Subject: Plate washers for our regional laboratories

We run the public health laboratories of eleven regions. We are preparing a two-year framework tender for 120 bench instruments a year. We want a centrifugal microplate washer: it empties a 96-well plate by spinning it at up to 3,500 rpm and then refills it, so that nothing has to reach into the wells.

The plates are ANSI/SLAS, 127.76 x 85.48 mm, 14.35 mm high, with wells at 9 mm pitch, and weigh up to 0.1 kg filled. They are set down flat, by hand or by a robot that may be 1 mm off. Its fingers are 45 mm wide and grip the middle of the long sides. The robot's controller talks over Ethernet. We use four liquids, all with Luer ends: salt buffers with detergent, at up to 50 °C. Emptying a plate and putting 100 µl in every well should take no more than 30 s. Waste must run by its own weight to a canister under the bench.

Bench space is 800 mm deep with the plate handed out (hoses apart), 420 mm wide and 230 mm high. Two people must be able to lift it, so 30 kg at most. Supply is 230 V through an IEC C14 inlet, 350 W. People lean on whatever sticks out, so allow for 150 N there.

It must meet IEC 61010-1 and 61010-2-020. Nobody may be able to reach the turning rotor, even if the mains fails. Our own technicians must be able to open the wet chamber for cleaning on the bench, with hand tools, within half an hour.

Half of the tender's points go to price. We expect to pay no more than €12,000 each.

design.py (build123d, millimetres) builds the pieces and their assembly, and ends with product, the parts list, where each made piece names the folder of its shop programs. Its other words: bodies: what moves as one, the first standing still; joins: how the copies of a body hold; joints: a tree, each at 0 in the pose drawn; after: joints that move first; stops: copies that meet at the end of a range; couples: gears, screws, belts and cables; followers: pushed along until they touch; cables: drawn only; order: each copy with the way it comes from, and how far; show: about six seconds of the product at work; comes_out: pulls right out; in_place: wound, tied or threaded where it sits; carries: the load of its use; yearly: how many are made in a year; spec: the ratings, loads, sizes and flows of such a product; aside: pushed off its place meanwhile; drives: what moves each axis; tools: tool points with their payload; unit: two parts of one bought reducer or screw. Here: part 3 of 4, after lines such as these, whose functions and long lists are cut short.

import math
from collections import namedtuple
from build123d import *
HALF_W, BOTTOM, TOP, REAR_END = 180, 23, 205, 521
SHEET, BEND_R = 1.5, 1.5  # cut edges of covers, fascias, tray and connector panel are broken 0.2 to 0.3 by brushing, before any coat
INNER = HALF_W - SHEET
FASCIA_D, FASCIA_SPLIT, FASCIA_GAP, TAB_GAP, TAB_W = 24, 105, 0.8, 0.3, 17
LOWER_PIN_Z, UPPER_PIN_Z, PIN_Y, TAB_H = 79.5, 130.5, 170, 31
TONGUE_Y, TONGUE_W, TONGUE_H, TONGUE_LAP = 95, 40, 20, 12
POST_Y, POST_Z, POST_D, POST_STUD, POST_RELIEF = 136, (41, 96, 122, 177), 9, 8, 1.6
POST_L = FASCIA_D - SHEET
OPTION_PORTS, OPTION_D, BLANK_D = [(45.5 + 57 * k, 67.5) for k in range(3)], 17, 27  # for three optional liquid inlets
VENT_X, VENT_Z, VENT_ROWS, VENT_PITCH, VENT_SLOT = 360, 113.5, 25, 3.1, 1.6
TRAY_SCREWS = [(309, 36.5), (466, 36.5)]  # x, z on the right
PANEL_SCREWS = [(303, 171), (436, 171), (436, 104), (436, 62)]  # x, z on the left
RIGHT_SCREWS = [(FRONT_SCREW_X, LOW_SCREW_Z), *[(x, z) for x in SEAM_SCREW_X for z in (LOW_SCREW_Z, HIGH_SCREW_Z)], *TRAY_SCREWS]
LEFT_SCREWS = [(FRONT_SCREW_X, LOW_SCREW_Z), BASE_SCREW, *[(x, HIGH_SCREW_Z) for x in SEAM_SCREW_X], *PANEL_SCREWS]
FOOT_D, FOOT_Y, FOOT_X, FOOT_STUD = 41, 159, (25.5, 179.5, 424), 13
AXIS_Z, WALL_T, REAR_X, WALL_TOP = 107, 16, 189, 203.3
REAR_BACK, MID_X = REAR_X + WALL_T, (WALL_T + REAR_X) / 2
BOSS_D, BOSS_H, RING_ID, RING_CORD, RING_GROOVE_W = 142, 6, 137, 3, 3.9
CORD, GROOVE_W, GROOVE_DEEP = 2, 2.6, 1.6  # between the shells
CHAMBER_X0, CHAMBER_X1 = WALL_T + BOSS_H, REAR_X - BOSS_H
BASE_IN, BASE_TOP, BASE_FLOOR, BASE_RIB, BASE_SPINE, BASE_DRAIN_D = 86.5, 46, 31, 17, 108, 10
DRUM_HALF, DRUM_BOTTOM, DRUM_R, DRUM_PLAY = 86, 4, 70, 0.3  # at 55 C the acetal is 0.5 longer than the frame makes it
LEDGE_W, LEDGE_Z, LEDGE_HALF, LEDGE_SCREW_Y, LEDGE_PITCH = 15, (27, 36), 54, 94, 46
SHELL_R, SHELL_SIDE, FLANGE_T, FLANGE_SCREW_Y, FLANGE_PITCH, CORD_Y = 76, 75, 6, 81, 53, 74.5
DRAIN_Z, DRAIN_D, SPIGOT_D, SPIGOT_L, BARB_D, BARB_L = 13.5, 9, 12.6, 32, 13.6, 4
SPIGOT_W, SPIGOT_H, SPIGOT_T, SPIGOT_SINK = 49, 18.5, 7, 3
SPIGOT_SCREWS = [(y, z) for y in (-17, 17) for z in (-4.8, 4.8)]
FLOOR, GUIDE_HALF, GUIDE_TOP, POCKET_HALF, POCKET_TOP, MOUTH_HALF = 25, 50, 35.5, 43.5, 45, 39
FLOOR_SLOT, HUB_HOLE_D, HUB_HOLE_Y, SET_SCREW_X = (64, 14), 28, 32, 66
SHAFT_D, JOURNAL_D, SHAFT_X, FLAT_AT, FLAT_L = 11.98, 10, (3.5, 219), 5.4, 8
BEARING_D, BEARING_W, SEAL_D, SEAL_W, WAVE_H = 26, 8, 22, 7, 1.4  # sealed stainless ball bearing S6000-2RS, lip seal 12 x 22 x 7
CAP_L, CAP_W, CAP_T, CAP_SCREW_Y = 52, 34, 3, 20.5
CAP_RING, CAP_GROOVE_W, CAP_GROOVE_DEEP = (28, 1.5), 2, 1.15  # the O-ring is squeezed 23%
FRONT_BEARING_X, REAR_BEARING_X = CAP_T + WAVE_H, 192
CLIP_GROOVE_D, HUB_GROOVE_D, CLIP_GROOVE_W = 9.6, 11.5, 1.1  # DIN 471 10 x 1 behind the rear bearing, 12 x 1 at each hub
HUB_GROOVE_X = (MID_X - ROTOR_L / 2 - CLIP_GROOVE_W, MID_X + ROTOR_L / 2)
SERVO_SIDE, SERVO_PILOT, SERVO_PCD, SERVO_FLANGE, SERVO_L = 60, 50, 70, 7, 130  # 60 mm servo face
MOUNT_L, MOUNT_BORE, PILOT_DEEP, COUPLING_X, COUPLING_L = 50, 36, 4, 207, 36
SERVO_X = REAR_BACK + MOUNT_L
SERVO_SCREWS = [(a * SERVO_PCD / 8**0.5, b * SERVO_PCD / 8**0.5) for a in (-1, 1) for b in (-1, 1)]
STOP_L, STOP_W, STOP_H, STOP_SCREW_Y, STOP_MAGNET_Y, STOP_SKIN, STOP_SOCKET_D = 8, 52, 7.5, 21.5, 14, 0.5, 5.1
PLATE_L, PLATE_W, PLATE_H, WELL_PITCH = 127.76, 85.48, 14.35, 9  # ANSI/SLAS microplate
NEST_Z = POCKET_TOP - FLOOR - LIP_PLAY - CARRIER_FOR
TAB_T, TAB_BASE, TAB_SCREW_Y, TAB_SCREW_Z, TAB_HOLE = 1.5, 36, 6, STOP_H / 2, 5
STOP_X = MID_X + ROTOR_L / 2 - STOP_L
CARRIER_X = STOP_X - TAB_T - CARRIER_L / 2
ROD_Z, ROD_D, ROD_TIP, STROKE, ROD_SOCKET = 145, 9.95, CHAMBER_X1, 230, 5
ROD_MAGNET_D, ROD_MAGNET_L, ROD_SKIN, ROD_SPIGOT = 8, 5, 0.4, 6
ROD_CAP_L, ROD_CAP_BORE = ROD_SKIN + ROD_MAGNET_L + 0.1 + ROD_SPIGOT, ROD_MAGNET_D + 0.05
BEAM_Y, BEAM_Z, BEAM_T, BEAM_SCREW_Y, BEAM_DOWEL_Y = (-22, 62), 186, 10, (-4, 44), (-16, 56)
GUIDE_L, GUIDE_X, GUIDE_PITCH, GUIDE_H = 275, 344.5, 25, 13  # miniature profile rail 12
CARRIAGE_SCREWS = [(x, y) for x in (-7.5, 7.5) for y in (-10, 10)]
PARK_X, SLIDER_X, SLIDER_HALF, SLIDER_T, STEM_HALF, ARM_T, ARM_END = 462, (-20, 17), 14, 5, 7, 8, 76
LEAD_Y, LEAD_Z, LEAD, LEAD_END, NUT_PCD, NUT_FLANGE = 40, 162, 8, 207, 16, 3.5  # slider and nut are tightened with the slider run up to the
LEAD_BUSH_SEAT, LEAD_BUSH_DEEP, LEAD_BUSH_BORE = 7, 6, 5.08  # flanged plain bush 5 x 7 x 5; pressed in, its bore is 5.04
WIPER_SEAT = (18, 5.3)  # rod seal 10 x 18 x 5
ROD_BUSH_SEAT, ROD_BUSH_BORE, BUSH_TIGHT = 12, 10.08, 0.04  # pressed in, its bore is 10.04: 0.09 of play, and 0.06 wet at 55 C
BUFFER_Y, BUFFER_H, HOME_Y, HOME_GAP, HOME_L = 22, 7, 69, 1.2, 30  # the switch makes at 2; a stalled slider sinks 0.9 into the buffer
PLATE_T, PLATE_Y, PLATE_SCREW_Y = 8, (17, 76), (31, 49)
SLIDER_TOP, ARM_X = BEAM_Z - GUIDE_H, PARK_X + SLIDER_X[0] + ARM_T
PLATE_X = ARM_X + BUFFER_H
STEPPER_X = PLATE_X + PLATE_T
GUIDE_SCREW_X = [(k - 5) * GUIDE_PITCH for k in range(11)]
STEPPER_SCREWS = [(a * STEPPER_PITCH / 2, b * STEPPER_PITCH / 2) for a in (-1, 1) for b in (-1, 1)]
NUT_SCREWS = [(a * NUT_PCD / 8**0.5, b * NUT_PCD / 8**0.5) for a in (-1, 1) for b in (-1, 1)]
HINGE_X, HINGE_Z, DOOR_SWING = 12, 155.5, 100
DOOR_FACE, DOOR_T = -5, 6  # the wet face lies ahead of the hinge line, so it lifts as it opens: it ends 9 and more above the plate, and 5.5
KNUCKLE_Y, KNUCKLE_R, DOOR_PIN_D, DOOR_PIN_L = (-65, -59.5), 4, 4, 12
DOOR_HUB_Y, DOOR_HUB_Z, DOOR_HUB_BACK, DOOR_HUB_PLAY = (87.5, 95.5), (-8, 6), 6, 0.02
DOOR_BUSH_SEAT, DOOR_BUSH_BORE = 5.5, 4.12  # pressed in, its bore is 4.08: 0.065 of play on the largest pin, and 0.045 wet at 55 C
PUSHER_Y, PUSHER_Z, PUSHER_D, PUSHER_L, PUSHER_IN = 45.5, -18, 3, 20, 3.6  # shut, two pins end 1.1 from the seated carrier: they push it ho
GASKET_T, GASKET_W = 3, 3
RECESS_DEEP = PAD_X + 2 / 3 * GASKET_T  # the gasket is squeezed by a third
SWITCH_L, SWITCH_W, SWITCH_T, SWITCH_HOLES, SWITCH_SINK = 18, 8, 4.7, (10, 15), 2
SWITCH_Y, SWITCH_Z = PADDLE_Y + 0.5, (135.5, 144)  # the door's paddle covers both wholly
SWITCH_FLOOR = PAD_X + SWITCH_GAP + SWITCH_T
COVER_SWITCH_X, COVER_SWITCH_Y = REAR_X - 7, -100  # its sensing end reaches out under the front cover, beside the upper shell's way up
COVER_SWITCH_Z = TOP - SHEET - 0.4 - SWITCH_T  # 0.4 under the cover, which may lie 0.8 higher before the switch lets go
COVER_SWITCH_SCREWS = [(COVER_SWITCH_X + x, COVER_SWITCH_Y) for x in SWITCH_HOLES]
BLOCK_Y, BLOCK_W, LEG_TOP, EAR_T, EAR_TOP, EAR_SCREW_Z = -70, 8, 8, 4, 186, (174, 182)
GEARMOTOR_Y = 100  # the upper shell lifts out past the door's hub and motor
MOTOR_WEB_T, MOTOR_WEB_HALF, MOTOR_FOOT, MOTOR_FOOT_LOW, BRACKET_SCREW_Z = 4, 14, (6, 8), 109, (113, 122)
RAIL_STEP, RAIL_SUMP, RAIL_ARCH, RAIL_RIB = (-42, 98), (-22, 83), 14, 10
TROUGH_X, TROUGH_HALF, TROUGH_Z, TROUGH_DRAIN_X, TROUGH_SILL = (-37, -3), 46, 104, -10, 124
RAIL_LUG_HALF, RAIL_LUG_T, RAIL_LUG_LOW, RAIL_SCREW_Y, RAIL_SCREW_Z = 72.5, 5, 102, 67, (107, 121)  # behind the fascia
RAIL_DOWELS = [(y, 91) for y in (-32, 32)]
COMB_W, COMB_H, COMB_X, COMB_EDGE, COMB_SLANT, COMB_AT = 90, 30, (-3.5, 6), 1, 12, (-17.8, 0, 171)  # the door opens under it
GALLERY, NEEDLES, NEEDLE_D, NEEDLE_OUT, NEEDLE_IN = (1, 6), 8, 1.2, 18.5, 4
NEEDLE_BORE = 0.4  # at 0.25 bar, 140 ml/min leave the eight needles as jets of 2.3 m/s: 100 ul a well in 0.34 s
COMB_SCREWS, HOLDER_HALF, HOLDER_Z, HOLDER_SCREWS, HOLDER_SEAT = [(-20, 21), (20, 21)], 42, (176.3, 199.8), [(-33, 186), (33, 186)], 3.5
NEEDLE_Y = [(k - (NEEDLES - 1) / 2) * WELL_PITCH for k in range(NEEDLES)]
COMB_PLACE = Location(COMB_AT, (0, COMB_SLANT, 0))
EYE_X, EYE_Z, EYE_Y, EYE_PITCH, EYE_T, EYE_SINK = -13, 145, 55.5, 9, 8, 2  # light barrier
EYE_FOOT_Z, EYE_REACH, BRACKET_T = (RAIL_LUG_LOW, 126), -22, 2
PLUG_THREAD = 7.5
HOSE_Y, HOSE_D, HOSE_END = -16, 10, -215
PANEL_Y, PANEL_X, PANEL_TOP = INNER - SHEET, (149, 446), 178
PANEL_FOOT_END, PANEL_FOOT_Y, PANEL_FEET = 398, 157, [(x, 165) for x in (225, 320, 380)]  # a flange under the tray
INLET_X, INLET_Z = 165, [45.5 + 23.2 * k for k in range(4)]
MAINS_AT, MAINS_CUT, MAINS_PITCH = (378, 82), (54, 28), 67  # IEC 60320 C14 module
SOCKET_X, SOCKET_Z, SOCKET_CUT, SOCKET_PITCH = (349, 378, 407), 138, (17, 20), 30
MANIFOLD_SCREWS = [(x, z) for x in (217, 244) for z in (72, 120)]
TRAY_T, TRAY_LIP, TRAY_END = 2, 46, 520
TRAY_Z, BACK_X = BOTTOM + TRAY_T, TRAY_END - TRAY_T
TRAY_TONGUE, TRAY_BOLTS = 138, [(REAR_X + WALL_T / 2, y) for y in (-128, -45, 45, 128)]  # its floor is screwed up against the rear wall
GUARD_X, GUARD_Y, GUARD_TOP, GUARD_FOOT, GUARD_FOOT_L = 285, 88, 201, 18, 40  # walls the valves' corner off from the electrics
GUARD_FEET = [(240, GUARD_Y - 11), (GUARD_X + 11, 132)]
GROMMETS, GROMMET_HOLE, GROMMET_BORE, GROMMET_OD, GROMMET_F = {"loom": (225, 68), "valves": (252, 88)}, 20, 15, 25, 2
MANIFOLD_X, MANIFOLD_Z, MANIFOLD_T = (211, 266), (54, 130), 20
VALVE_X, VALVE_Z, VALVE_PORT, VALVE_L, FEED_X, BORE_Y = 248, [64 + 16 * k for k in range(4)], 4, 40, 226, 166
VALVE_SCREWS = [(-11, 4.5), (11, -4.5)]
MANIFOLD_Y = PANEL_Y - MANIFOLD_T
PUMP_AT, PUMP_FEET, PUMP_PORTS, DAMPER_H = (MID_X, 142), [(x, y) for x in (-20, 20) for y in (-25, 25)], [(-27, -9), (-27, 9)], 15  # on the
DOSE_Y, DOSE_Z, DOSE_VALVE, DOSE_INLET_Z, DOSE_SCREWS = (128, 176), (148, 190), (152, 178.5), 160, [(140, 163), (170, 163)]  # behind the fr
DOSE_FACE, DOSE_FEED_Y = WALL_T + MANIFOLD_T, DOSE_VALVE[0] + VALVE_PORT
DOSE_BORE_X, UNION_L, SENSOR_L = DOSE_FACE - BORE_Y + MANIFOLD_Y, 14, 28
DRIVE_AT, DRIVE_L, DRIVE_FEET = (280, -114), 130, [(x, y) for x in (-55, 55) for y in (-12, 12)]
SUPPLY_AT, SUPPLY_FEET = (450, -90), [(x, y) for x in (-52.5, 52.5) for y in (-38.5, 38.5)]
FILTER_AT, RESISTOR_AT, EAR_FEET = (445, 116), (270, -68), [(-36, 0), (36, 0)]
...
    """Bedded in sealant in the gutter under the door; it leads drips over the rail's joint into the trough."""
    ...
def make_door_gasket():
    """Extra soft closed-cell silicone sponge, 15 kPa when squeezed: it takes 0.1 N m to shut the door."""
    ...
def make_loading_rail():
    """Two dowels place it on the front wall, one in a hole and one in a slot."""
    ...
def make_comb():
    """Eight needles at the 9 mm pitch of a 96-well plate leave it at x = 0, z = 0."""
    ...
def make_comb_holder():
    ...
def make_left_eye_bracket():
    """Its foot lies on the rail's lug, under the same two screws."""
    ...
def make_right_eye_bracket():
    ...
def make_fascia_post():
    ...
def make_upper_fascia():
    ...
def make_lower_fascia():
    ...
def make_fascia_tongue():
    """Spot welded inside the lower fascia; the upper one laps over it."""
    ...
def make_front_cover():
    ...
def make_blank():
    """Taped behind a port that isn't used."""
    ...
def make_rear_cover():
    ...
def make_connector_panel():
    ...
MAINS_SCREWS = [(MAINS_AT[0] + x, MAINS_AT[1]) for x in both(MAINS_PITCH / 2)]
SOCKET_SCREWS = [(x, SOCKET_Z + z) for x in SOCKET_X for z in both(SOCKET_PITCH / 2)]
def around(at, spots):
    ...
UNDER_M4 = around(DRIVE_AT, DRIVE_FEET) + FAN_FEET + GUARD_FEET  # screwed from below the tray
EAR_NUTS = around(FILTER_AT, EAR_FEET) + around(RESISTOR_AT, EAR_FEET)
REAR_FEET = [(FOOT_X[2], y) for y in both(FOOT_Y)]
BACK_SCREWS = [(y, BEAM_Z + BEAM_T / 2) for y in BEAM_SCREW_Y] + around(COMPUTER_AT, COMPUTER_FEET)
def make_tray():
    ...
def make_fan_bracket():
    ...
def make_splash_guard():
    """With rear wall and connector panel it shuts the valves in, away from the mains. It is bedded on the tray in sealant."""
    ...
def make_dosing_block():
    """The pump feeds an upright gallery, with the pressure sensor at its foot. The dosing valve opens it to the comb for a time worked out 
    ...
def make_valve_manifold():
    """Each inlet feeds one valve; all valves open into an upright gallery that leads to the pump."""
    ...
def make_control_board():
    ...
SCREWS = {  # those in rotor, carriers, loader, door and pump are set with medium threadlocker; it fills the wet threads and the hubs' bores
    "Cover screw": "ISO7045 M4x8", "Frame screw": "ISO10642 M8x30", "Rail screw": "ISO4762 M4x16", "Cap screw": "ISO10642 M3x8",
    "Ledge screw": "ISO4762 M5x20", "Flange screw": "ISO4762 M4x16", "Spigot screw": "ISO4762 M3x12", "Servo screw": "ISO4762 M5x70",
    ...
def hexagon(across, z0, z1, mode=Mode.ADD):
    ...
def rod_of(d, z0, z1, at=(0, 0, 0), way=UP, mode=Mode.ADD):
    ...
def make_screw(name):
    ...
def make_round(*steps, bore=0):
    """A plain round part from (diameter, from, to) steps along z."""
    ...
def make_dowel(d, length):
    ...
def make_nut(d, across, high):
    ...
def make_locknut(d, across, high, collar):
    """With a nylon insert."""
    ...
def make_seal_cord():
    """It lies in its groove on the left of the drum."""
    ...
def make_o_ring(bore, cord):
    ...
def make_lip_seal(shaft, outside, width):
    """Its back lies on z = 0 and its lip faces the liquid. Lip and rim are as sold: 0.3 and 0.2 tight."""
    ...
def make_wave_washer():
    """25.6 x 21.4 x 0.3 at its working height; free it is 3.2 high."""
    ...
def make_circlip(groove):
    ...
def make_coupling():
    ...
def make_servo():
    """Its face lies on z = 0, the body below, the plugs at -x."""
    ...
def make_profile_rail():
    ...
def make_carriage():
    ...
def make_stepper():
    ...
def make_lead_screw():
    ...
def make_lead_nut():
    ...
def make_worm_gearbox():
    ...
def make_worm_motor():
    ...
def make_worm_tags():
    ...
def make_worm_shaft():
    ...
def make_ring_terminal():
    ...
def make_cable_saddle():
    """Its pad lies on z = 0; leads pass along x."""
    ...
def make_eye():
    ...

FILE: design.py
def make_barb(thread, across, hose, bore, tail):
    """A hose fitting whose hexagon seats on z = 0."""
    r = hose / 2
    with BuildPart() as barb:
        hexagon(across, 0, across / 2)
        top = across / 2 + tail
        turned([(0, -0.9 * thread), (thread / 2, -0.9 * thread), (thread / 2, 0), (r, 0), (r, top - 2), (r - 0.4, top), (0, top)])
        rod_of(bore, -thread, top, mode=CUT)
    return barb.part


def make_union():
    """A barb with a union nut that clamps the tube on it; its hexagon seats on z = 0."""
    stud = 4.5
    with BuildPart() as union:
        hexagon(8, 0, 4)
        turned([(0, -stud), (2.5, -stud), (2.5, 0), (3.5, 0), (3.5, 6), (4, 6), (4, UNION_L - 1), (3, UNION_L), (0, UNION_L)])
        rod_of(2, -stud, UNION_L, mode=CUT)
    return union.part


def make_pressure_sensor():
    with BuildPart() as sensor:
        hexagon(12, 0, 6)
        rod_of(5, -4.5, 0)
        rod_of(11, 6, SENSOR_L)
    return sensor.part


def make_door_switch():
    """Its back lies on z = 0; it senses upward, at the end x = 0, and its lead leaves the other end."""
    with BuildPart() as switch:
        block((0, SWITCH_L), both(SWITCH_W / 2), (0, SWITCH_T))
        for x in SWITCH_HOLES:
            rod_of(2.2, 0, SWITCH_T, (x, 0, 0), mode=CUT)
            rod_of(4, SWITCH_T - SWITCH_SINK, SWITCH_T, (x, 0, 0), mode=CUT)
    return switch.part


def make_grommet():
    """The sheet's face lies on z = 0, the sheet below."""
    with BuildPart() as grommet:
        rod_of(GROMMET_OD, 0, GROMMET_F)
        rod_of(GROMMET_OD, -SHEET - GROMMET_F, -SHEET)
        fillet(grommet.edges().filter_by(GeomType.CIRCLE), 0.4 * GROMMET_F)
        rod_of(GROMMET_HOLE, -SHEET, 0)
        rod_of(GROMMET_BORE, -SHEET - GROMMET_F, GROMMET_F, mode=CUT)
    return grommet.part


def make_colour_ring():
    with BuildPart() as ring:
        rod_of(16, 0, 1.5)
        fillet(ring.edges().group_by(Axis.Z)[-1], 1.2)
        rod_of(6.4, 0, 1.5, mode=CUT)
    return ring.part


def make_plug():
    with BuildPart() as plug:
        hexagon(8, 0, 3)
        rod_of(5, -PLUG_THREAD, 0)
    return plug.part


def make_luer_inlet():
    """Female Luer outside, to ISO 80369-7; a barb inside."""
    with BuildPart() as inlet:
        hexagon(10, 0, 3)
        turned([(0, -16), (1.2, -16), (1.5, -14), (1.5, -8), (3, -8), (3, 7), (3.9, 7), (3.9, 9), (0, 9)])
        turned([(0, -16), (0.8, -16), (0.8, 1), (1.9, 1), (2.15, 9), (0, 9)], mode=CUT)
    return inlet.part


def swept_hose(path, outside, bore):
    with BuildPart() as hose:
        with BuildSketch(Plane(path @ 0, z_dir=path % 0)):
            Circle(outside / 2)
            Circle(bore / 2, mode=CUT)
        sweep(path=path)
    return hose.part


def make_drain_hose():
    start, clear = (WALL_T - SPIGOT_T - 2, 0, DRAIN_Z), (-40, 0, DRAIN_Z)
    run = Spline(clear, (-130, 30, DRAIN_Z), (HOSE_END, 5, 8.5), tangents=(FRONT, (-1, -0.6, -0.1)))
    return swept_hose(Wire([Line(start, clear).edge(), run.edge()]), 16, 12)


def make_trough_hose():
    x, top, low = TROUGH_DRAIN_X, RAIL_SUMP[1] - 8, HOSE_D / 2 + 2
    barb, down, out = (x, 0, top - 14), (x, HOSE_Y, BOTTOM), (x - BOTTOM + low, HOSE_Y, low)
    edges = [Line((x, 0, top), barb), Spline(barb, down, tangents=(DOWN, DOWN)), TangentArc(down, out, tangent=DOWN), Spline(out, (HOSE_END, HOSE_Y - 5, HOSE_D / 2), tangents=(FRONT, FRONT))]
    return swept_hose(Wire([e.edge() for e in edges]), HOSE_D, 6.5)


def make_ear_clamp():
    band, wide, inside = 0.5, 6, HOSE_D - 0.4  # pinched 0.2 into the hose
    with BuildPart() as clamp:
        with BuildSketch():
            Circle(inside / 2 + band)
            with Locations((0, inside / 2 + 1)):
                RectangleRounded(4, 4, 1)
            Circle(inside / 2, mode=CUT)
            with Locations((0, inside / 2 + 1.6)):
                RectangleRounded(3, 1.8, 0.5, mode=CUT)
        extrude(amount=wide / 2, both=True)
    return clamp.part


def make_microplate():
    with BuildPart() as plate:
        with BuildSketch():
            RectangleRounded(PLATE_L, PLATE_W, 3.2)
        extrude(amount=2.4)
        with BuildSketch():
            RectangleRounded(PLATE_L - 3.5, PLATE_W - 3.5, 2)
        extrude(amount=PLATE_H)
        with BuildSketch(Plane.XY.offset(PLATE_H)), GridLocations(WELL_PITCH, WELL_PITCH, 12, 8):
            Circle(3.4)
        extrude(amount=-10.9, mode=CUT)
    return plate.part


def make_mains_inlet():
    """C14 socket, fuse drawer and switch in a row; its flange seats on z = 0."""
    with BuildPart() as inlet:
        with BuildSketch():
            outline([(-39, 0, 4), (-28, -16.5, 2), (28, -16.5, 2), (39, 0, 4), (28, 16.5, 2), (-28, 16.5, 2)])
            with GridLocations(MAINS_PITCH, 0, 2, 1):
                Circle(1.7, mode=CUT)
        extrude(amount=3)
        with BuildSketch():
            RectangleRounded(MAINS_CUT[0] - 0.6, MAINS_CUT[1] - 0.6, 2)
        extrude(amount=-28)
        block((8, 24.5), both(12), (-14, 3), CUT)
        for x, y in ((14, -7), (14, 7), (18, 0)):
            block((x - 2, x + 2), (y - 1, y + 1), (-14, 0))
        block((-5, 5), both(12), (3, 5))  # fuse drawer
        block((-22, -10), both(9.5), (3, 6))  # rocker
        for x in (-14, 0, 14):
            block((x - 2.4, x + 2.4), both(0.4), (-34, -28))
    return inlet.part


def make_socket(mouth):
    with BuildPart() as socket:
        with BuildSketch():
            RectangleRounded(24, 37, 1.5)
            with GridLocations(0, SOCKET_PITCH, 1, 2):
                Circle(1.7, mode=CUT)
        extrude(amount=3)
        with BuildSketch():
            RectangleRounded(SOCKET_CUT[0] - 0.6, SOCKET_CUT[1] - 0.6, 1.5)
        extrude(amount=-28)
        block(both(mouth[0] / 2), both(mouth[1] / 2), (-9, 3), CUT)
    return socket.part


def make_valve():
    """Flange-mounted on z = 0, with its two ports."""
    with BuildPart() as valve:
        block(both(14), both(7.5), (0, 5))
        block(both(7.5), both(7.5), (5, VALVE_L))
        for spot in on_z(0, VALVE_SCREWS):
            rod_of(2.8, 0, 5, spot, mode=CUT)
        for x in both(VALVE_PORT):
            rod_of(2, 0, 4, (x, 0, 0), mode=CUT)
        block(both(VALVE_PORT + 1), both(1), (3, 4.5), CUT)
    return valve.part


def make_pump():
    """Its ports have union nuts."""
    union = make_union()
    with BuildPart() as pump:
        with BuildSketch():
            RectangleRounded(56, 66, 6)
            with Locations(*PUMP_FEET):
                Circle(2.25, mode=CUT)
        extrude(amount=2)
        block((-37, -8), both(18.5), (0, 39))  # head and eccentric housing
        rod_of(35, -8, 38, (0, 0, 19), REAR)
        for spot in on_z(39, PUMP_PORTS):
            add(union.moved(Location(spot)))
            rod_of(2, -6, 0, spot, mode=CUT)
    return pump.part


def make_servo_drive():
    with BuildPart() as drive:
        block(both(DRIVE_L / 2), both(21), (0, 110))
        for z in range(14, 100, 9):  # heat sink, towards the fan
            block(both(DRIVE_L / 2), (-21, -9), (z, z + 6), CUT)
        for x in (-10, 20, 55):  # plugs: resistor, motor, encoder
            block((x - 9, x + 9), (-5, 9), (110, 118))
        for z in (45, 90):  # plugs: control, mains
            block((DRIVE_L / 2, DRIVE_L / 2 + 8), (-5, 9), (z - 10, z + 10))
        for spot in on_z(0, DRIVE_FEET):
            rod_of(4, 0, 7, spot, mode=CUT)
    return drive.part


def make_power_supply():
    with BuildPart() as supply:
        block(both(64.5), both(48.5), (0, 30))
        block((47.5, 64.5), both(48.5), (8, 30), CUT)
        block((49, 61), both(34), (8, 20))  # seven screw terminals
        with BuildSketch(Plane.XY.offset(30)), Locations((-8.5, 0)), GridLocations(8, 8, 12, 10):
            Circle(2.2)
        extrude(amount=-1, mode=CUT)
        for spot in on_z(0, SUPPLY_FEET):
            rod_of(3, 0, 3, spot, mode=CUT)
    return supply.part


def make_eared_case(width, high):
    """Line filter or brake resistor: a case with two fixing ears."""
    with BuildPart() as case:
        with BuildSketch():
            RectangleRounded(84, 20, 5)
            with Locations(*EAR_FEET):
                Circle(2.25, mode=CUT)
        extrude(amount=1.5)
        block(both(29), both(width / 2), (0, high))
    return case.part


def make_computer():
    """Its base lies on z = 0."""
    with BuildPart() as computer:
        with BuildSketch():
            RectangleRounded(90, 60, 4)
        extrude(amount=25)
        for spot in on_z(0, COMPUTER_FEET):
            rod_of(4, 0, 9, spot, mode=CUT)
    return computer.part


def make_accelerometer():
    with BuildPart() as sensor:
        block(both(7), both(14), (0, 2))
        block(both(7), both(6), (2, 8))
        for y in both(SHAKE_PITCH / 2):
            rod_of(3.3, 0, 2, (0, y, 0), mode=CUT)
    return sensor.part


def make_fan_frame():
    with BuildPart() as frame:
        with BuildSketch():
            RectangleRounded(80, 80, 4)
            Circle(38.2, mode=CUT)
            with Locations(*FAN_SCREWS):
                Circle(2.15, mode=CUT)
        extrude(amount=FAN_T)
        rod_of(35, 0, 3)
        block(both(39), both(2), (0, 3))
        block(both(2), both(39), (0, 3))
        rod_of(3, 3, 18)
    return frame.part


def make_fan_rotor():
    with BuildPart() as rotor:
        rod_of(35, 3.2, FAN_T - 1)
        with Locations((0, 0, 14)), PolarLocations(26, 7):
            Box(20, 18, 1, rotation=(40, 0, 0))
        rod_of(3.1, 3.2, 18.1, mode=CUT)
    return rotor.part


def make_foot():
    with BuildPart() as foot:
        turned([(0, 0), (FOOT_D / 2 - 0.5, 0), (FOOT_D / 2, 0.5), (FOOT_D / 2, BOTTOM), (4, BOTTOM), (4, BOTTOM + FOOT_STUD), (0, BOTTOM + FOOT_STUD)])
    return foot.part


def make_damper():
    with BuildPart() as damper:
        rod_of(15, 0, DAMPER_H)
        rod_of(4, 0, 5, mode=CUT)
        rod_of(4, DAMPER_H - 5, DAMPER_H, mode=CUT)
    return damper.part


# ================================================================ assembly
def placed(part, points, way, x_dir=None):
    return [facing(p, way, x_dir) * part for p in points]


def within(places, part, points, way):
    return [place * copy for place in places for copy in placed(part, points, way)]


POCKETS = [Location((0, 0, AXIS_Z), (turn, 0, 0)) * Location((0, 0, FLOOR)) for turn in (0, 180)]  # the floor of each
HINGE, DRUM = Location((HINGE_X, 0, HINGE_Z)), Location((MID_X, 0, AXIS_Z))

TAB_X = STOP_X - TAB_T
RINGS = ["Blue ring", "Green ring", "Yellow ring", "Red ring"]
PUMP_Z = BASE_FLOOR + DAMPER_H
DOSING_VALVE = facing((DOSE_FACE, *DOSE_VALVE), REAR, LEFT)
DOOR_MOTOR = HINGE * facing((0, GEARMOTOR_Y, 0), RIGHT, FRONT)
TRAY_EARTHS = [facing(p, UP, FRONT) for p in on_z(TRAY_Z, EARTH_STUDS.values())]
COVER_EARTHS = [facing(p, DOWN, REAR) for p in on_z(TOP - SHEET, COVER_STUDS)]
PANEL_STUD = facing(*on_y(PANEL_Y, [PANEL_EARTH]), RIGHT, FRONT)
WELDED_EARTHS = [PANEL_STUD, *COVER_EARTHS]  # a washer on the stud's flange bears the terminal
TERMINALS = TRAY_EARTHS + [place * Location((0, 0, WELD_FLANGE + WASHER_T)) for place in WELDED_EARTHS]

if __name__ == "__main__":
    screw = {name: make_screw(size) for name, size in SCREWS.items()}
    base, carrier, tab, stop, plate = make_base_member(), make_carrier(), make_coupler_tab(), make_pocket_stop(), make_microplate()
    post, tongue, foot, plug = make_fascia_post(), make_fascia_tongue(), make_foot(), make_plug()
    barb, ring, clinch = make_union(), make_colour_ring(), make_round((5.4, -0.9, 0), (7.9, 0, 2), bore=4)
    stud, nut, buffer, terminal = make_round((4, 0, 10)), make_locknut(4, 7, 3.2, 1.8), make_round((8, 0, BUFFER_H), (3, -6, 0)), make_ring_terminal()
    inner, outer = make_round((15.1, 0, BEARING_W), bore=JOURNAL_D), make_round((BEARING_D, 0, BEARING_W), bore=15.7)
    seal, drum_ring, eye = make_lip_seal(12, SEAL_D, SEAL_W), make_o_ring(RING_ID, RING_CORD), make_eye()
    weld_stud, cord, saddle = make_round((5.5, 0, WELD_FLANGE), (4, WELD_FLANGE, 10)), make_seal_cord(), make_cable_saddle()
    washer, valve = make_round((12, 0, WASHER_T), bore=4.3), make_valve()
    bearings = [(FRONT_BEARING_X, 0, AXIS_Z), (REAR_BEARING_X, 0, AXIS_Z)]
    drum_end, land = WALL_T + DRUM_PLAY, BOSS_H / 2
    assembly = Compound(children=[
        # frame
        Location() * make_front_wall(),  # Front wall-1
        Location() * make_rear_wall(),  # Rear wall-1
        *[Location((MID_X, 0, 0), (0, 0, turn)) * base for turn in (0, 180)],  # Base member
        *placed(make_dowel(6, 16), on_x(WALL_T - 8, DOWELS) + on_x(REAR_X - 8, DOWELS), REAR),  # Frame dowel
        *placed(screw["Frame screw"], on_x(0, FRAME_SCREWS), FRONT),  # Frame screw
        *placed(screw["Frame screw"], on_x(REAR_BACK, FRAME_SCREWS), REAR),  # Frame screw
        *placed(foot, [(x, y, 0) for x in FOOT_X for y in both(FOOT_Y)], UP),  # Foot
        *placed(make_locknut(8, 13, 6.8, 2.4), on_z(TRAY_Z, REAR_FEET), UP),  # Foot nut
        # drum
        DRUM * make_lower_shell(),  # Lower shell-1
        DRUM * make_upper_shell(),  # Upper shell-1
        *placed(drum_ring, [(WALL_T + land, 0, AXIS_Z), (REAR_X - land, 0, AXIS_Z)], REAR),  # Drum O-ring
        *[DRUM * Location((0, 0, -GROOVE_DEEP / 2), (0, 0, turn)) * cord for turn in (0, 180)],  # Seal cord
        *placed(screw["Ledge screw"], on_z(LEDGE_Z[0], LEDGE_SCREWS, MID_X), DOWN),  # Ledge screw
        *placed(screw["Flange screw"], on_z(AXIS_Z + FLANGE_T, FLANGE_SCREWS, MID_X), UP),  # Flange screw
        facing((drum_end, 0, DRAIN_Z), FRONT, LEFT) * make_drain_spigot(),  # Drain spigot-1
        facing((drum_end - 0.6, 0, DRAIN_Z), FRONT) * make_o_ring(10.5, 1.5),  # Spigot O-ring-1
        *placed(screw["Spigot screw"], on_x(drum_end - SPIGOT_T + SPIGOT_SINK, SPIGOT_SCREWS, z=DRAIN_Z), FRONT),  # Spigot screw
        Location() * make_drain_hose(),  # Drain hose-1
        # rotor and its drive
        DRUM * make_rotor(),  # Rotor-1
        Location((0, 0, AXIS_Z)) * make_rotor_shaft(),  # Rotor shaft-1
        *placed(make_circlip(HUB_GROOVE_D), [(x + 0.05, 0, AXIS_Z) for x in HUB_GROOVE_X], REAR),  # Hub circlip
        *within(POCKETS, screw["Rotor set screw"], [(MID_X + x, 0, FLAT_AT + 16 - FLOOR) for x in both(SET_SCREW_X)], UP),  # Rotor set screw
        *[pocket * Location((STOP_X, 0, 0)) * stop for pocket in POCKETS],  # Pocket stop
        *within(POCKETS, make_round((5, 0, 4)), on_x(STOP_X + STOP_SKIN, mirrored([STOP_MAGNET_Y], [STOP_H / 2])), REAR),  # Stop magnet
        *within(POCKETS, screw["Stop screw"], on_x(STOP_X + STOP_L / 2, mirrored([STOP_SCREW_Y], [STOP_H])), UP),  # Stop screw
        *placed(inner, bearings, REAR),  # Bearing inner ring
        *placed(outer, bearings, REAR),  # Bearing outer ring
        facing((CHAMBER_X0 - SEAL_W - 0.3, 0, AXIS_Z), REAR) * seal,  # Shaft seal-1
        facing((CHAMBER_X1 + SEAL_W + 0.3, 0, AXIS_Z), FRONT) * seal,  # Shaft seal-2
        facing((CAP_T, 0, AXIS_Z), REAR) * make_wave_washer(),  # Wave washer-1
        facing((CAP_T, 0, AXIS_Z), FRONT, LEFT) * make_bearing_cap(),  # Bearing cap-1
        facing((CAP_T - CAP_GROOVE_DEEP / 2, 0, AXIS_Z), FRONT) * make_o_ring(*CAP_RING),  # Cap O-ring-1
        *placed(screw["Cap screw"], on_x(0, mirrored([CAP_SCREW_Y], [AXIS_Z])), FRONT),  # Cap screw
        facing((REAR_BEARING_X + BEARING_W + 0.05, 0, AXIS_Z), REAR) * make_circlip(CLIP_GROOVE_D),  # Circlip-1
        facing((COUPLING_X, 0, AXIS_Z), REAR, LEFT) * make_coupling(),  # Coupling-1
        facing((REAR_BACK, 0, AXIS_Z), REAR, LEFT) * make_motor_mount(),  # Motor mount-1
        facing((SERVO_X, 0, AXIS_Z), FRONT, LEFT) * make_servo(),  # Servo-1
        facing((SERVO_X, 0, AXIS_Z), FRONT) * make_round((14, -11.9, 30)),  # Servo shaft-1
        *placed(screw["Servo screw"], on_x(SERVO_X + SERVO_FLANGE, SERVO_SCREWS, z=AXIS_Z), REAR),  # Servo screw
        # the working carrier, and the balance carrier opposite, whose plate lies on the pocket's lips
        *[pocket * Location((CARRIER_X, 0, 0)) * carrier for pocket in POCKETS],  # Carrier
        *[pocket * Location((TAB_X, 0, 0)) * tab for pocket in POCKETS],  # Coupler tab
        *within(POCKETS, screw["Tab screw"], on_x(STOP_X, mirrored([TAB_SCREW_Y], [TAB_SCREW_Z])), REAR),  # Tab screw
        *[pocket * Location((CARRIER_X, 0, z)) * plate for pocket, z in zip(POCKETS, (NEST_Z, POCKET_TOP - FLOOR - PLATE_H))],  # Microplate
        # loader
        facing((CHAMBER_X1 + WIPER_SEAT[1], 0, ROD_Z), FRONT) * make_lip_seal(ROD_D, 18, 5),  # Rod seal-1
        facing((REAR_BACK - 1, 0, ROD_Z), REAR) * make_round((ROD_BUSH_SEAT + BUSH_TIGHT, -14, 0), (18, 0, 1), bore=ROD_BUSH_BORE),  # Rod bush-1
        facing((ROD_TIP + ROD_CAP_L, 0, ROD_Z), REAR) * make_loading_rod(),  # Loading rod-1
        facing((ROD_TIP, 0, ROD_Z), REAR) * make_rod_cap(),  # Rod cap-1
        facing((ROD_TIP + ROD_SKIN, 0, ROD_Z), REAR) * make_round((ROD_MAGNET_D, 0, ROD_MAGNET_L)),  # Rod magnet-1
        facing((PARK_X + SLIDER_X[1], 0, ROD_Z), REAR) * screw["Rod screw"],  # Rod screw-1
        Location() * make_loader_beam(),  # Loader beam-1
        *placed(make_dowel(4, 12), on_z(BEAM_Z - 6, BEAM_DOWELS), UP),  # Beam dowel
        *placed(screw["Beam screw"], [(REAR_X + WALL_T / 2, y, BEAM_Z + BEAM_T) for y in BEAM_SCREW_Y], UP),  # Beam screw
        facing((GUIDE_X, 0, BEAM_Z), DOWN, REAR) * make_profile_rail(),  # Profile rail-1
        facing((PARK_X, 0, BEAM_Z), DOWN, REAR) * make_carriage(),  # Carriage-1
        *placed(screw["Guide screw"], [(GUIDE_X + x, 0, BEAM_Z - 3.5) for x in GUIDE_SCREW_X], DOWN),  # Guide screw
        Location((PARK_X, 0, 0)) * make_slider(),  # Slider-1
        *placed(screw["Carriage screw"], on_z(SLIDER_TOP - SLIDER_T, CARRIAGE_SCREWS, PARK_X), DOWN),  # Carriage screw
        Location() * make_motor_plate(),  # Motor plate-1
        *placed(screw["Plate screw"], [(PLATE_X + PLATE_T / 2, y, BEAM_Z + BEAM_T) for y in PLATE_SCREW_Y], UP),  # Plate screw
        facing((STEPPER_X, LEAD_Y, LEAD_Z), FRONT, LEFT) * make_stepper(),  # Stepper-1
        facing((STEPPER_X, LEAD_Y, LEAD_Z), FRONT) * make_lead_screw(),  # Lead screw-1
        facing((REAR_BACK, LEAD_Y, LEAD_Z), REAR) * make_round((LEAD_BUSH_SEAT + BUSH_TIGHT, -4, 0), (11, 0, 1), bore=LEAD_BUSH_BORE),  # Lead screw bush-1
        facing((ARM_X, LEAD_Y, LEAD_Z), FRONT, LEFT) * make_lead_nut(),  # Lead nut-1
        *placed(screw["Stepper screw"], on_x(PLATE_X, STEPPER_SCREWS, LEAD_Y, LEAD_Z), FRONT),  # Stepper screw
        *placed(screw["Nut screw"], on_x(ARM_X + NUT_FLANGE, NUT_SCREWS, LEAD_Y, LEAD_Z), REAR),  # Nut screw
        facing((REAR_BACK, BUFFER_Y, LEAD_Z), REAR) * buffer,  # Buffer-1
        facing((PLATE_X, BUFFER_Y, LEAD_Z), FRONT) * buffer,  # Buffer-2
        facing((ARM_X + HOME_GAP, HOME_Y, LEAD_Z), FRONT) * make_round((8, -HOME_L, 0)),  # Home switch-1
        facing((PLATE_X, HOME_Y, LEAD_Z), FRONT, UP) * make_nut(8, 13, 4),  # Home switch nut-1
        # door
        HINGE * make_door(),  # Door-1
        HINGE * facing((0, KNUCKLE_Y[1], 0), RIGHT) * make_dowel(DOOR_PIN_D, DOOR_PIN_L),  # Door pin-1
        *within([HINGE], make_dowel(PUSHER_D, PUSHER_L), on_x(DOOR_FACE - PUSHER_IN, mirrored([PUSHER_Y], [PUSHER_Z])), REAR),  # Door pusher
        HINGE * facing((0, sum(DOOR_HUB_Y) / 2, WORM_SHAFT / 2 - WORM_FLAT - 5), DOWN) * screw["Pin set screw"],  # Pin set screw-1
        HINGE * Location((0, BLOCK_Y, 0)) * make_hinge_block(),  # Hinge block-1
        HINGE * facing((0, BLOCK_Y + BLOCK_W / 2, 0), LEFT) * make_round((DOOR_BUSH_SEAT + BUSH_TIGHT, -5.25, 0), (8, 0, 0.75), bore=DOOR_BUSH_BORE),  # Door bush-1
        HINGE * Location((0, GEARMOTOR_Y, 0)) * make_door_motor_bracket(),  # Door motor bracket-1
        DOOR_MOTOR * make_worm_gearbox(),  # Door gearbox-1
        DOOR_MOTOR * make_worm_motor(),  # Door motor-1
        DOOR_MOTOR * make_worm_tags(),  # Door motor tags-1
        HINGE * facing((0, GEARMOTOR_Y, 0), RIGHT, DOWN) * make_worm_shaft(),  # Door motor shaft-1
        *within([DOOR_MOTOR], screw["Gear motor screw"], on_z(MOTOR_WEB_T, WORM_SCREWS), UP),  # Gear motor screw
        *placed(screw["Ear screw"], on_x(-EAR_T, EAR_SCREWS), FRONT),  # Ear screw
        *placed(screw["Bracket screw"], on_x(-MOTOR_FOOT[0], BRACKET_SCREWS), FRONT),  # Bracket screw
        *placed(make_door_switch(), [(SWITCH_FLOOR, SWITCH_Y, z) for z in SWITCH_Z], FRONT, LEFT),  # Door switch
        *placed(screw["Switch screw"], on_x(SWITCH_FLOOR - SWITCH_T + SWITCH_SINK, SWITCH_SCREWS), FRONT),  # Switch screw
        Location((RECESS_DEEP - GASKET_T, 0, 0)) * make_door_gasket(),  # Door gasket-1
        GUTTER.location * make_drip_lip(),  # Drip lip-1
        # rail, comb and light barrier
        Location() * make_loading_rail(),  # Loading rail-1
        *placed(make_dowel(4, 12), on_x(-6, RAIL_DOWELS), REAR),  # Rail dowel
        *placed(screw["Rail screw"], on_x(-RAIL_LUG_T - BRACKET_T, RAIL_SCREWS), FRONT),  # Rail screw
        facing((TROUGH_DRAIN_X, 0, RAIL_SUMP[1]), DOWN, LEFT) * make_barb(8, 12, 7, 5, 15),  # Trough fitting-1
        Location() * make_trough_hose(),  # Trough hose-1
        Location((TROUGH_DRAIN_X, 0, RAIL_SUMP[1] - 14)) * make_ear_clamp(),  # Hose clamp-1
        Location() * make_comb_holder(),  # Comb holder-1
        *placed(screw["Holder screw"], on_x(-HOLDER_SEAT, HOLDER_SCREWS), FRONT),  # Holder screw
        COMB_PLACE * make_comb(),  # Comb-1
        *within([COMB_PLACE], make_round((NEEDLE_D, -NEEDLE_OUT, NEEDLE_IN), bore=NEEDLE_BORE), [(0, y, 0) for y in NEEDLE_Y], UP),  # Needle
        *within([COMB_PLACE], screw["Comb screw"], on_x(COMB_X[0], COMB_SCREWS), FRONT),  # Comb screw
        COMB_PLACE * facing((GALLERY[0], COMB_W / 2, GALLERY[1]), LEFT) * barb,  # Barb-1
        COMB_PLACE * facing((GALLERY[0], -COMB_W / 2, GALLERY[1]), RIGHT) * plug,  # Plug-1
        Location() * make_left_eye_bracket(),  # Left eye bracket-1
        Location() * make_right_eye_bracket(),  # Right eye bracket-1
        *[facing((EYE_X, side * (EYE_Y + BRACKET_T), EYE_Z), (0, side, 0), (-side, 0, 0)) * eye for side in (-1, 1)],  # Light barrier
        *[facing((EYE_X + x, side * (EYE_Y + BRACKET_T + EYE_T - EYE_SINK), EYE_Z), (0, side, 0)) * screw["Eye screw"] for side in (-1, 1) for x in both(EYE_PITCH / 2)],  # Eye screw
        # tray and electrics
        Location() * make_tray(),  # Tray-1
        *placed(screw["Tray screw"], on_z(BOTTOM, TRAY_BOLTS), DOWN),  # Tray screw
        *placed(screw["Back screw"], on_x(TRAY_END, BACK_SCREWS), REAR),  # Back screw
        *placed(clinch, on_y(TRAY_T - INNER, TRAY_SCREWS), LEFT),  # Clinch nut
        *placed(clinch, on_y(PANEL_Y, PANEL_SCREWS), RIGHT),  # Clinch nut
        *placed(clinch, on_y(FAN_Y + SHEET, FAN_SCREWS, VENT_X, VENT_Z), LEFT),  # Clinch nut
        *placed(clinch, on_z(TRAY_Z + SHEET, FAN_FEET + GUARD_FEET), UP),  # Clinch nut
        *placed(clinch, on_z(TRAY_Z, PANEL_FEET), UP),  # Clinch nut
        *placed(make_round((4.2, -0.9, 0), (6.3, 0, 1.5), bore=3), on_y(PANEL_Y, MAINS_SCREWS + SOCKET_SCREWS), RIGHT),  # Socket nut
        *placed(stud, on_z(BOTTOM, [*EAR_NUTS, *EARTH_STUDS.values()]), UP),  # Stud
        PANEL_STUD * weld_stud,  # Panel stud-1
        *[place * weld_stud for place in COVER_EARTHS],  # Cover stud
        *[place * terminal for place in TERMINALS],  # Earth terminal
        *within(TERMINALS, nut, [(0, 0, LUG_T)], UP),  # Earth nut
        *placed(nut, on_z(TRAY_Z + 1.5, EAR_NUTS), UP),  # Nut
        *within(WELDED_EARTHS, washer, [(0, 0, WELD_FLANGE)], UP),  # Washer
        *placed(saddle, on_z(TRAY_Z, SADDLES), UP, REAR),  # Cable saddle
        *placed(saddle, on_z(TRAY_Z, MAINS_SADDLES), UP, LEFT),  # Cable saddle
        *placed(make_round((4.2, 0, 8), bore=3), on_z(BOTTOM, BOARD_HOLES, *BOARD_AT), UP),  # Standoff
        Location((*BOARD_AT, BOARD_Z)) * make_control_board(),  # Control board-1
        *placed(screw["Board screw"], on_z(BOARD_Z + BOARD_T, BOARD_HOLES, *BOARD_AT), UP),  # Board screw
        Location((*DRIVE_AT, TRAY_Z)) * make_servo_drive(),  # Servo drive-1
        Location((*SUPPLY_AT, TRAY_Z), (0, 0, 180)) * make_power_supply(),  # Power supply-1
        Location((*FILTER_AT, TRAY_Z)) * make_eared_case(44, 30),  # Line filter-1
        Location((*RESISTOR_AT, TRAY_Z)) * make_eared_case(30, 15),  # Brake resistor-1
        facing((BACK_X, *COMPUTER_AT), FRONT, LEFT) * make_computer(),  # Computer-1
        facing((REAR_BACK, *SHAKE_AT), REAR, LEFT) * make_accelerometer(),  # Accelerometer-1
        *placed(screw["Accelerometer screw"], on_x(REAR_BACK + 2, [(0, z) for z in both(SHAKE_PITCH / 2)], *SHAKE_AT), REAR),  # Accelerometer screw
        facing((COVER_SWITCH_X, COVER_SWITCH_Y, COVER_SWITCH_Z), UP, REAR) * make_door_switch(),  # Cover switch-1
        *placed(screw["Switch screw"], on_z(COVER_SWITCH_Z + SWITCH_T - SWITCH_SINK, COVER_SWITCH_SCREWS), UP),  # Switch screw
        *placed(screw["Floor screw"], on_z(BOTTOM, UNDER_M4) + on_z(BOTTOM - SHEET, PANEL_FEET), DOWN),  # Floor screw
        *placed(screw["Supply screw"], on_z(BOTTOM, SUPPLY_FEET, *SUPPLY_AT), DOWN),  # Supply screw
        Location() * make_fan_bracket(),  # Fan bracket-1
        facing((VENT_X, FAN_Y, VENT_Z), RIGHT, REAR) * make_fan_frame(),  # Fan frame-1
        facing((VENT_X, FAN_Y, VENT_Z), RIGHT, REAR) * make_fan_rotor(),  # Fan rotor-1
        *placed(screw["Fan screw"], on_y(FAN_Y - FAN_T, FAN_SCREWS, VENT_X, VENT_Z), RIGHT),  # Fan screw
        Location() * make_splash_guard(),  # Splash guard-1
        *placed(make_grommet(), on_y(GUARD_Y, GROMMETS.values()), RIGHT),  # Grommet
        # connector panel and fluidics
        Location() * make_connector_panel(),  # Connector panel-1
        facing((MAINS_AT[0], INNER, MAINS_AT[1]), LEFT, REAR) * make_mains_inlet(),  # Mains inlet-1
        facing((SOCKET_X[0], INNER, SOCKET_Z), LEFT, REAR) * make_socket((12, 11)),  # Ethernet socket-1
        *placed(make_socket((13, 6)), [(x, INNER, SOCKET_Z) for x in SOCKET_X[1:]], LEFT, REAR),  # USB socket
        *placed(screw["Socket screw"], on_y(INNER + 3, MAINS_SCREWS + SOCKET_SCREWS), LEFT),  # Socket screw
        facing((INLET_X, INNER, INLET_Z[0]), LEFT) * ring,  # Blue ring-1
        facing((INLET_X, INNER, INLET_Z[1]), LEFT) * ring,  # Green ring-1
        facing((INLET_X, INNER, INLET_Z[2]), LEFT) * ring,  # Yellow ring-1
        facing((INLET_X, INNER, INLET_Z[3]), LEFT) * ring,  # Red ring-1
        *placed(make_luer_inlet(), [(INLET_X, INNER + 1.5, z) for z in INLET_Z], LEFT),  # Luer inlet
        *placed(make_nut(6, 10, 3.2), [(INLET_X, PANEL_Y, z) for z in INLET_Z], RIGHT, UP),  # Inlet nut
        Location() * make_valve_manifold(),  # Valve manifold-1
        *placed(screw["Manifold screw"], on_y(INNER, MANIFOLD_SCREWS), LEFT),  # Manifold screw
        *placed(valve, [(VALVE_X, MANIFOLD_Y, z) for z in VALVE_Z], RIGHT, REAR),  # Valve
        *placed(screw["Valve screw"], [p for z in VALVE_Z for p in on_y(MANIFOLD_Y - 5, VALVE_SCREWS, VALVE_X, z)], RIGHT),  # Valve screw
        *placed(barb, [(FEED_X, MANIFOLD_Y, z) for z in VALVE_Z], RIGHT),  # Barb
        facing((VALVE_X + VALVE_PORT, BORE_Y, MANIFOLD_Z[1]), UP) * barb,  # Barb-6
        *placed(plug, [(MANIFOLD_X[0], BORE_Y, z) for z in VALVE_Z], FRONT),  # Plug
        facing((VALVE_X + VALVE_PORT, BORE_Y, MANIFOLD_Z[0]), DOWN) * plug,  # Plug-6
        *placed(make_damper(), on_z(BASE_FLOOR, PUMP_FEET, *PUMP_AT), UP),  # Pump damper
        Location((*PUMP_AT, PUMP_Z)) * make_pump(),  # Pump-1
        *placed(screw["Pump screw"], on_z(PUMP_Z + 2, PUMP_FEET, *PUMP_AT), UP),  # Pump screw
        *placed(screw["Damper screw"], on_z(BOTTOM, PUMP_FEET, *PUMP_AT), DOWN),  # Damper screw
        Location() * make_dosing_block(),  # Dosing block-1
        *placed(screw["Dosing screw"], on_x(DOSE_FACE, DOSE_SCREWS), REAR),  # Dosing screw
        DOSING_VALVE * valve,  # Dosing valve-1
        *within([DOSING_VALVE], screw["Valve screw"], on_z(5, VALVE_SCREWS), UP),  # Valve screw
        facing((DOSE_FACE, DOSE_FEED_Y, DOSE_INLET_Z), REAR) * barb,  # Barb-7
        facing((DOSE_BORE_X, DOSE_Y[0], DOSE_VALVE[1]), RIGHT) * barb,  # Barb-8
        facing((DOSE_BORE_X, DOSE_FEED_Y, DOSE_Z[0]), DOWN) * make_pressure_sensor(),  # Pressure sensor-1
        # covers and fascias
        Location() * make_front_cover(),  # Front cover-1
        *placed(make_blank(), on_y(-INNER, OPTION_PORTS), LEFT),  # Blank
        Location() * make_rear_cover(),  # Rear cover-1
        *placed(screw["Cover screw"], on_y(-HALF_W, RIGHT_SCREWS), RIGHT),  # Cover screw

        *placed(screw["Cover screw"], on_y(HALF_W, LEFT_SCREWS), LEFT),  # Cover screw
        *placed(post, on_x(0, POSTS), FRONT),  # Fascia post
        *placed(make_round((6, 0, 3)), on_x(-POST_L, POSTS), REAR),  # Post magnet
        Location() * make_upper_fascia(),  # Upper fascia-1
        Location() * make_lower_fascia(),  # Lower fascia-1
        *[Location((-POST_L, y, FASCIA_SPLIT)) * tongue for y in both(TONGUE_Y)],  # Fascia tongue
        *placed(make_round((6.5, 0, 0.8), (5, 0.8, 8)), on_x(-TAB_GAP, mirrored([PIN_Y], [LOWER_PIN_Z, UPPER_PIN_Z])), REAR),  # Fascia pin
    ])


# ================================================================ product
def copies(name, first, last=None):
    """Copies 1 to first, or first to last."""
    return [f"{name}-{k}" for k in (range(first, last + 1) if last else range(1, first + 1))]


def put(names, way, travel=30):
    """One step: it comes from that side."""
    return {"put": [names] if isinstance(names, str) else names, "from": list(way), "travel": travel}


def group(name, *steps):
    return {"group": name, "steps": list(steps)}


def made(name, material, finish, **more):
    return {name: {"folder": name.lower().replace(" ", "_").replace("-", "_"), "material": material, "finish": finish, **more}}


def unit(name, material, finish, grams, **more):
    return {"bought": name, "material": material, "finish": finish, "grams": grams, **more}


def thread(d, start, end, male=False, pitch=None):
    return {"male": male, "d": d, "pitch": pitch or PITCH[d], "from": list(start), "to": list(end)}


def sockets(d, spots, z0, z1):
    return [thread(d, (x, y, z0), (x, y, z1)) for x, y in spots]


def cable(d, finish, *corners):
    """A lead or tube through its corners, each rounded to a little over three diameters."""
    points, through = [Vector(c) for c in corners], []
    ways = [(b - a).normalized() for a, b in zip(points, points[1:])]
    mark = lambda p, way: through.append(["frame", [round(v, 1) for v in p], [round(v, 3) for v in way]])
    mark(points[0], ways[0])
    for corner, before, after in zip(points[1:], ways, ways[1:]):
        cut = 3.3 * d * math.tan(math.radians(before.get_angle(after) / 2))
        mark(corner - before * cut, before)
        mark(corner + after * cut, after)
    mark(points[-1], ways[-1])
    return {"d": d, "finish": finish, "through": through}


def from_board(name, z, *corners, d=2.5, finish="grey plastic"):
    """A lead that rises from its plug on the control board to the height z."""
    x, y = around(BOARD_AT, [PLUGS[name]])[0]
    return cable(d, finish, (x, y, BOARD_Z + BOARD_T), *([(x, y, z)] if z else []), *corners)


def twin_leads(name, z, *corners, apart=(0, 0, 0.9)):
    """A red and a black lead side by side, from a plug to two terminals that lie apart from the last corner."""
    x, y = around(BOARD_AT, [PLUGS[name]])[0]
    route, (*_, turn, end) = [(x, y, z), *corners[:-2]], corners
    return [cable(1.4, finish, (x + side, y + side, BOARD_Z + BOARD_T), *[Vector(c) + (side, side, side) for c in route], *[Vector(c) + Vector(apart) * side for c in (turn, end)])
            for side, finish in ((1, "red plastic"), (-1, "black plastic"))]


def lane(y, z=64):
    """From the board over its relays and the mains leads, and down to the saddles."""
    return z, (358, y, z), (338, y, LANE_Z)


def through_guard(grommet, y, turn, off, beyond):
    """Along the lane at y, up to a grommet and through it as far as beyond; in the bore it lies off the middle, at the angle turn."""
    x, z, _ = Vector(GROMMETS[grommet]) + Vector(off, 0).rotate(Axis.Z, turn)
    return *lane(y), (x, y, LANE_Z), (x, y, z), (x, beyond, z)


def loom(k, x):
    """The k-th of the nine leads to the front: through the splash guard and the rear wall, as far as x."""
    *route, last = through_guard("loom", 26.5 + 2.8 * k, 45 * k, 4.8 * bool(k), 100 + 2.6 * k)
    return *route, last, (x, *last[1:])


def earth_lead(start, end, *corners):
    """Between the barrels of two ring terminals; each is left straight for 20."""
    (a, b), (c, d) = [[(TERMINALS[k] * Location((LUG_L - LUG_B / 2 + out, 0, LUG_TUBE / 2))).position for out in (0, 20)] for k in (start, end)]
    return cable(3, EARTH, a, b, *corners, d, c)


ALU, STEEL, STAINLESS, ACETAL = "aluminium 6061-T6", "steel DC01", "stainless steel 303", "acetal (POM)"
GREY, ANODISED = "#c4c4c0 paint", "aluminium"
SERVO = "AC servo motor 60 mm, 400 W, 1.27 N m, 5000 rpm, high inertia 0.67 kg cm2, absolute encoder"
STEPPER = "lead screw stepper motor 17 x 40 with encoder, Tr8 x 8, 264 long with end journal 5 x 6, 1.7 A"
GUIDE = "profile rail and carriage miniature 12, standard, 275 long, 2.84 kN"
GEAR_MOTOR = "worm gear motor 12 V 30 rpm, 0.5 N m, 46 x 32, shaft 6 mm, with Hall encoder"
EARTH = "green and yellow plastic"
FAN = "axial fan 80 x 80 x 25, 24 V 2.4 W, 64 m3/h"
TUBE, MAINS, COMB_FEED = "clear", "black rubber", (COMB_PLACE * Location((GALLERY[0], COMB_W / 2 + UNION_L, GALLERY[1]))).position
PUMP_IN, PUMP_OUT = on_z(PUMP_Z + 39 + UNION_L, PUMP_PORTS, *PUMP_AT)
DOOR_MOTOR_TAIL = [(HINGE_X + WORM_TAIL + x, GEARMOTOR_Y + WORM_BOX_H / 2, HINGE_Z) for x in (30, WORM_TAG)]
PUMP_TAIL = [(x, PUMP_AT[1], 68) for x in (153, PUMP_AT[0] + 38)]
SWITCH_LEAD = [(70, 94), *[(SWITCH_FLOOR - SWITCH_T / 2, y) for y in (94, SWITCH_Y + SWITCH_L)]]
EYE_FOOT = EYE_Y + BRACKET_T + EYE_T / 2, EYE_Z - 6

product = {
    "name": "Centrifugal microplate washer",
    "yearly": 120,
    "pieces": {
        **{key: value for name in ("Front wall", "Rear wall", "Base member", "Bearing cap", "Motor mount", "Loader beam", "Slider", "Motor plate", "Door", "Hinge block", "Door motor bracket", "Pocket stop", "Comb holder")
           for key, value in made(name, ALU, ANODISED).items()},
        **made("Rotor", ALU, "#8a8d90 anodised aluminium"), **made("Loading rail", ALU, "#8f9092 anodised aluminium"), **made("Carrier", ALU, "#9a9c96 anodised aluminium"),
        **made("Lower shell", ACETAL, "#e6e6e2 plastic"), **made("Upper shell", ACETAL, "#e6e6e2 plastic"), **made("Drain spigot", ACETAL, "white plastic"),
        **made("Rotor shaft", "stainless steel 316", "stainless steel"), **made("Loading rod", "stainless steel 316", "stainless steel"), **made("Rod cap", "stainless steel 316", "stainless steel"),
        **made("Drip lip", "stainless steel 316", "stainless steel"),
        **made("Fascia post", STAINLESS, "stainless steel", threads=[thread(5, (0, 0, -POST_RELIEF), (0, 0, -POST_STUD), True)]),
        **made("Comb", "PPSU", "#a86e2a plastic"), **made("Valve manifold", "PPSU", "#a86e2a plastic"), **made("Dosing block", "PPSU", "#a86e2a plastic"),
        **made("Door gasket", "foam", "black rubber"),  # silicone sponge
        **made("Coupler tab", "stainless steel 430", "stainless steel"), **made("Connector panel", "stainless steel 304", "#8f8a86 stainless steel"),
        **made("Left eye bracket", "stainless steel 304", "stainless steel"), **made("Right eye bracket", "stainless steel 304", "stainless steel"),
        **made("Splash guard", "stainless steel 304", "stainless steel"),
        **made("Front cover", STEEL, GREY), **made("Rear cover", STEEL, GREY), **made("Blank", STEEL, GREY), **made("Lower fascia", STEEL, GREY), **made("Fascia tongue", STEEL, GREY), **made("Upper fascia", STEEL, "#123fb4 paint"),
        **made("Tray", "galvanised steel DX51D", "zinc steel"), **made("Fan bracket", "galvanised steel DX51D", "zinc steel"), **made("Control board", "FR4", "green"),
        **{name: {"bought": size, "finish": "stainless steel"} for name, size in SCREWS.items()},
        **{name: {"bought": size} for name, size in {
            "Frame dowel": "ISO2338 6x16", "Rail dowel": "ISO2338 4x12", "Beam dowel": "ISO2338 4x12",
            "Foot nut": "ISO7040 M8", "Nut": "ISO10511 M4", "Earth nut": "ISO10511 M4", "Inlet nut": "ISO4035 M6", "Home switch nut": "ISO4035 M8x1",
            "Clinch nut": "CLINCH M4", "Socket nut": "CLINCH M3",  # those in the stainless panel are of the hardened kind
            "Stud": "STUD M4x10", "Standoff": "STANDOFF M3x8",
            "Drum O-ring": "ORING 137x3", "Cap O-ring": "ORING 28x1.5", "Spigot O-ring": "ORING 10.5x1.5", "Stop magnet": "MAGNET 5x4", "Rod magnet": "MAGNET 8x5", "Post magnet": "MAGNET 6x3"}.items()},
        **{name: {"bought": size, "material": "stainless steel 316", "finish": "stainless steel"} for name, size in {"Door pin": "ISO2338 4x12", "Door pusher": "ISO2338 3x20"}.items()},
        **{name: {"bought": "BEARING 6000", "material": "stainless steel 420", "finish": "stainless steel"} for name in ("Bearing inner ring", "Bearing outer ring")},  # S6000-2RS, of 440C
        "Foot": unit("rubber foot with stud 41 x 23, M8 x 13", "rubber", "black rubber", 48, threads=[thread(8, (0, 0, BOTTOM), (0, 0, BOTTOM + FOOT_STUD), True)]),
        "Seal cord": unit("EPDM round seal cord 2 mm", "rubber EPDM", "black rubber", 0.7),
        "Shaft seal": unit("rotary shaft seal 12 x 22 x 7, FKM, stainless spring", "rubber FKM", "black rubber", 4),
        "Rod seal": unit("press-in rod wiper seal 10 x 18 x 5, FKM", "rubber FKM", "black rubber", 2),
        "Rod bush": unit("flanged plain bush 10 x 12 x 15, flange 18, acetal, bore 10.04 after pressing", ACETAL, "dark grey plastic", 1),
        "Door bush": unit("flanged plain bush 4 x 5.5 x 6, flange 8, acetal, bore 4.08 after pressing", ACETAL, "dark grey plastic", 0.12),
        "Wave washer": unit("wave spring washer for bearing 6000, 25.6 x 21.4 x 0.3, 40 N, stainless", "stainless spring steel 301", "stainless steel", 0.4, flexible=True),
        "Circlip": unit("shaft circlip DIN 471 10 x 1, groove 9.6 x 1.1", "spring steel", "blackened steel", 0.4),
        "Hub circlip": unit("shaft circlip DIN 471 12 x 1, groove 11.5 x 1.1, stainless", "stainless spring steel 301", "stainless steel", 0.5),
        "Coupling": unit("bellows coupling with clamp hubs, 30 x 36, bores 10 and 14, 4 N m", "aluminium", "aluminium", 50),
        "Servo": unit(SERVO, "aluminium", "black paint", 1650), "Servo shaft": unit(SERVO, "steel", "steel", 50),
        "Profile rail": unit(GUIDE, "bearing steel", "ground steel", 180), "Carriage": unit(GUIDE, "bearing steel", "ground steel", 34, threads=sockets(3, CARRIAGE_SCREWS, GUIDE_H, GUIDE_H - 3.5)),
        "Stepper": unit(STEPPER, "steel", "black paint", 300, threads=sockets(3, STEPPER_SCREWS, 0, -4.5)),
        "Lead screw": unit(STEPPER, "stainless steel 304", "steel", 90), "Lead nut": unit(STEPPER, "brass", "brass", 14),
        "Lead screw bush": unit("flanged plain bush 5 x 7 x 5, flange 11, plastic", "filled pa6 with solid lubricant", "dark grey plastic", 0.22),
        "Buffer": unit("polyurethane buffer 8 x 7, 90 Shore A, with M3 stud", "TPU", "black rubber", 1, threads=[thread(3, (0, 0, 0), (0, 0, -6), True)]),
        "Door switch": unit("flat inductive proximity switch 18 x 8 x 4.7, flush, three-wire PNP, 24 V, 1.5 mm on all metals", "nickel steel", "nickel", 4),  # the two work at different frequencies
        "Cover switch": unit("flat inductive proximity switch 18 x 8 x 4.7, flush, three-wire PNP, 24 V, 1.5 mm on all metals", "nickel steel", "nickel", 4),
        "Home switch": unit("inductive proximity switch M8 x 1, PNP, 24 V, 2 mm on all metals", "stainless steel 304", "stainless steel", 9, threads=[thread(8, (0, 0, 0), (0, 0, -HOME_L), True, 1)]),
        "Door gearbox": unit(GEAR_MOTOR, "zinc alloy", "zinc alloy", 95, threads=sockets(WORM_SCREW, WORM_SCREWS, 0, -WORM_DEEP)), "Door motor": unit(GEAR_MOTOR, "nickel steel", "nickel", 52),
        "Door motor tags": unit(GEAR_MOTOR, "brass", "brass", 0.22), "Door motor shaft": unit(GEAR_MOTOR, "steel", "steel", 8.6),
        "Light barrier": unit("miniature through-beam sensor head, 24 V", "PBT-GF30", "grey plastic", 4),
        "Needle": unit("stainless capillary needle 1.2 x 0.4 bore, 22.5 long, blunt", "stainless steel 316", "stainless steel", 0.1),
        "Barb": unit("hose barb fitting M5 with seal and union nut, for tube 4 x 2.5, 10 bar, PP", "PP", "white plastic", 0.8, threads=[thread(5, (0, 0, 0), (0, 0, -4.5), True)]),
        "Plug": unit("screw plug M5 with seal, PP", "PP", "white plastic", 0.3, threads=[thread(5, (0, 0, 0), (0, 0, -PLUG_THREAD), True)]),
        "Trough fitting": unit("hose barb fitting M8 with seal, hose 7 mm, PP", "PP", "white plastic", 2, threads=[thread(8, (0, 0, 0), (0, 0, -7.2), True)]),
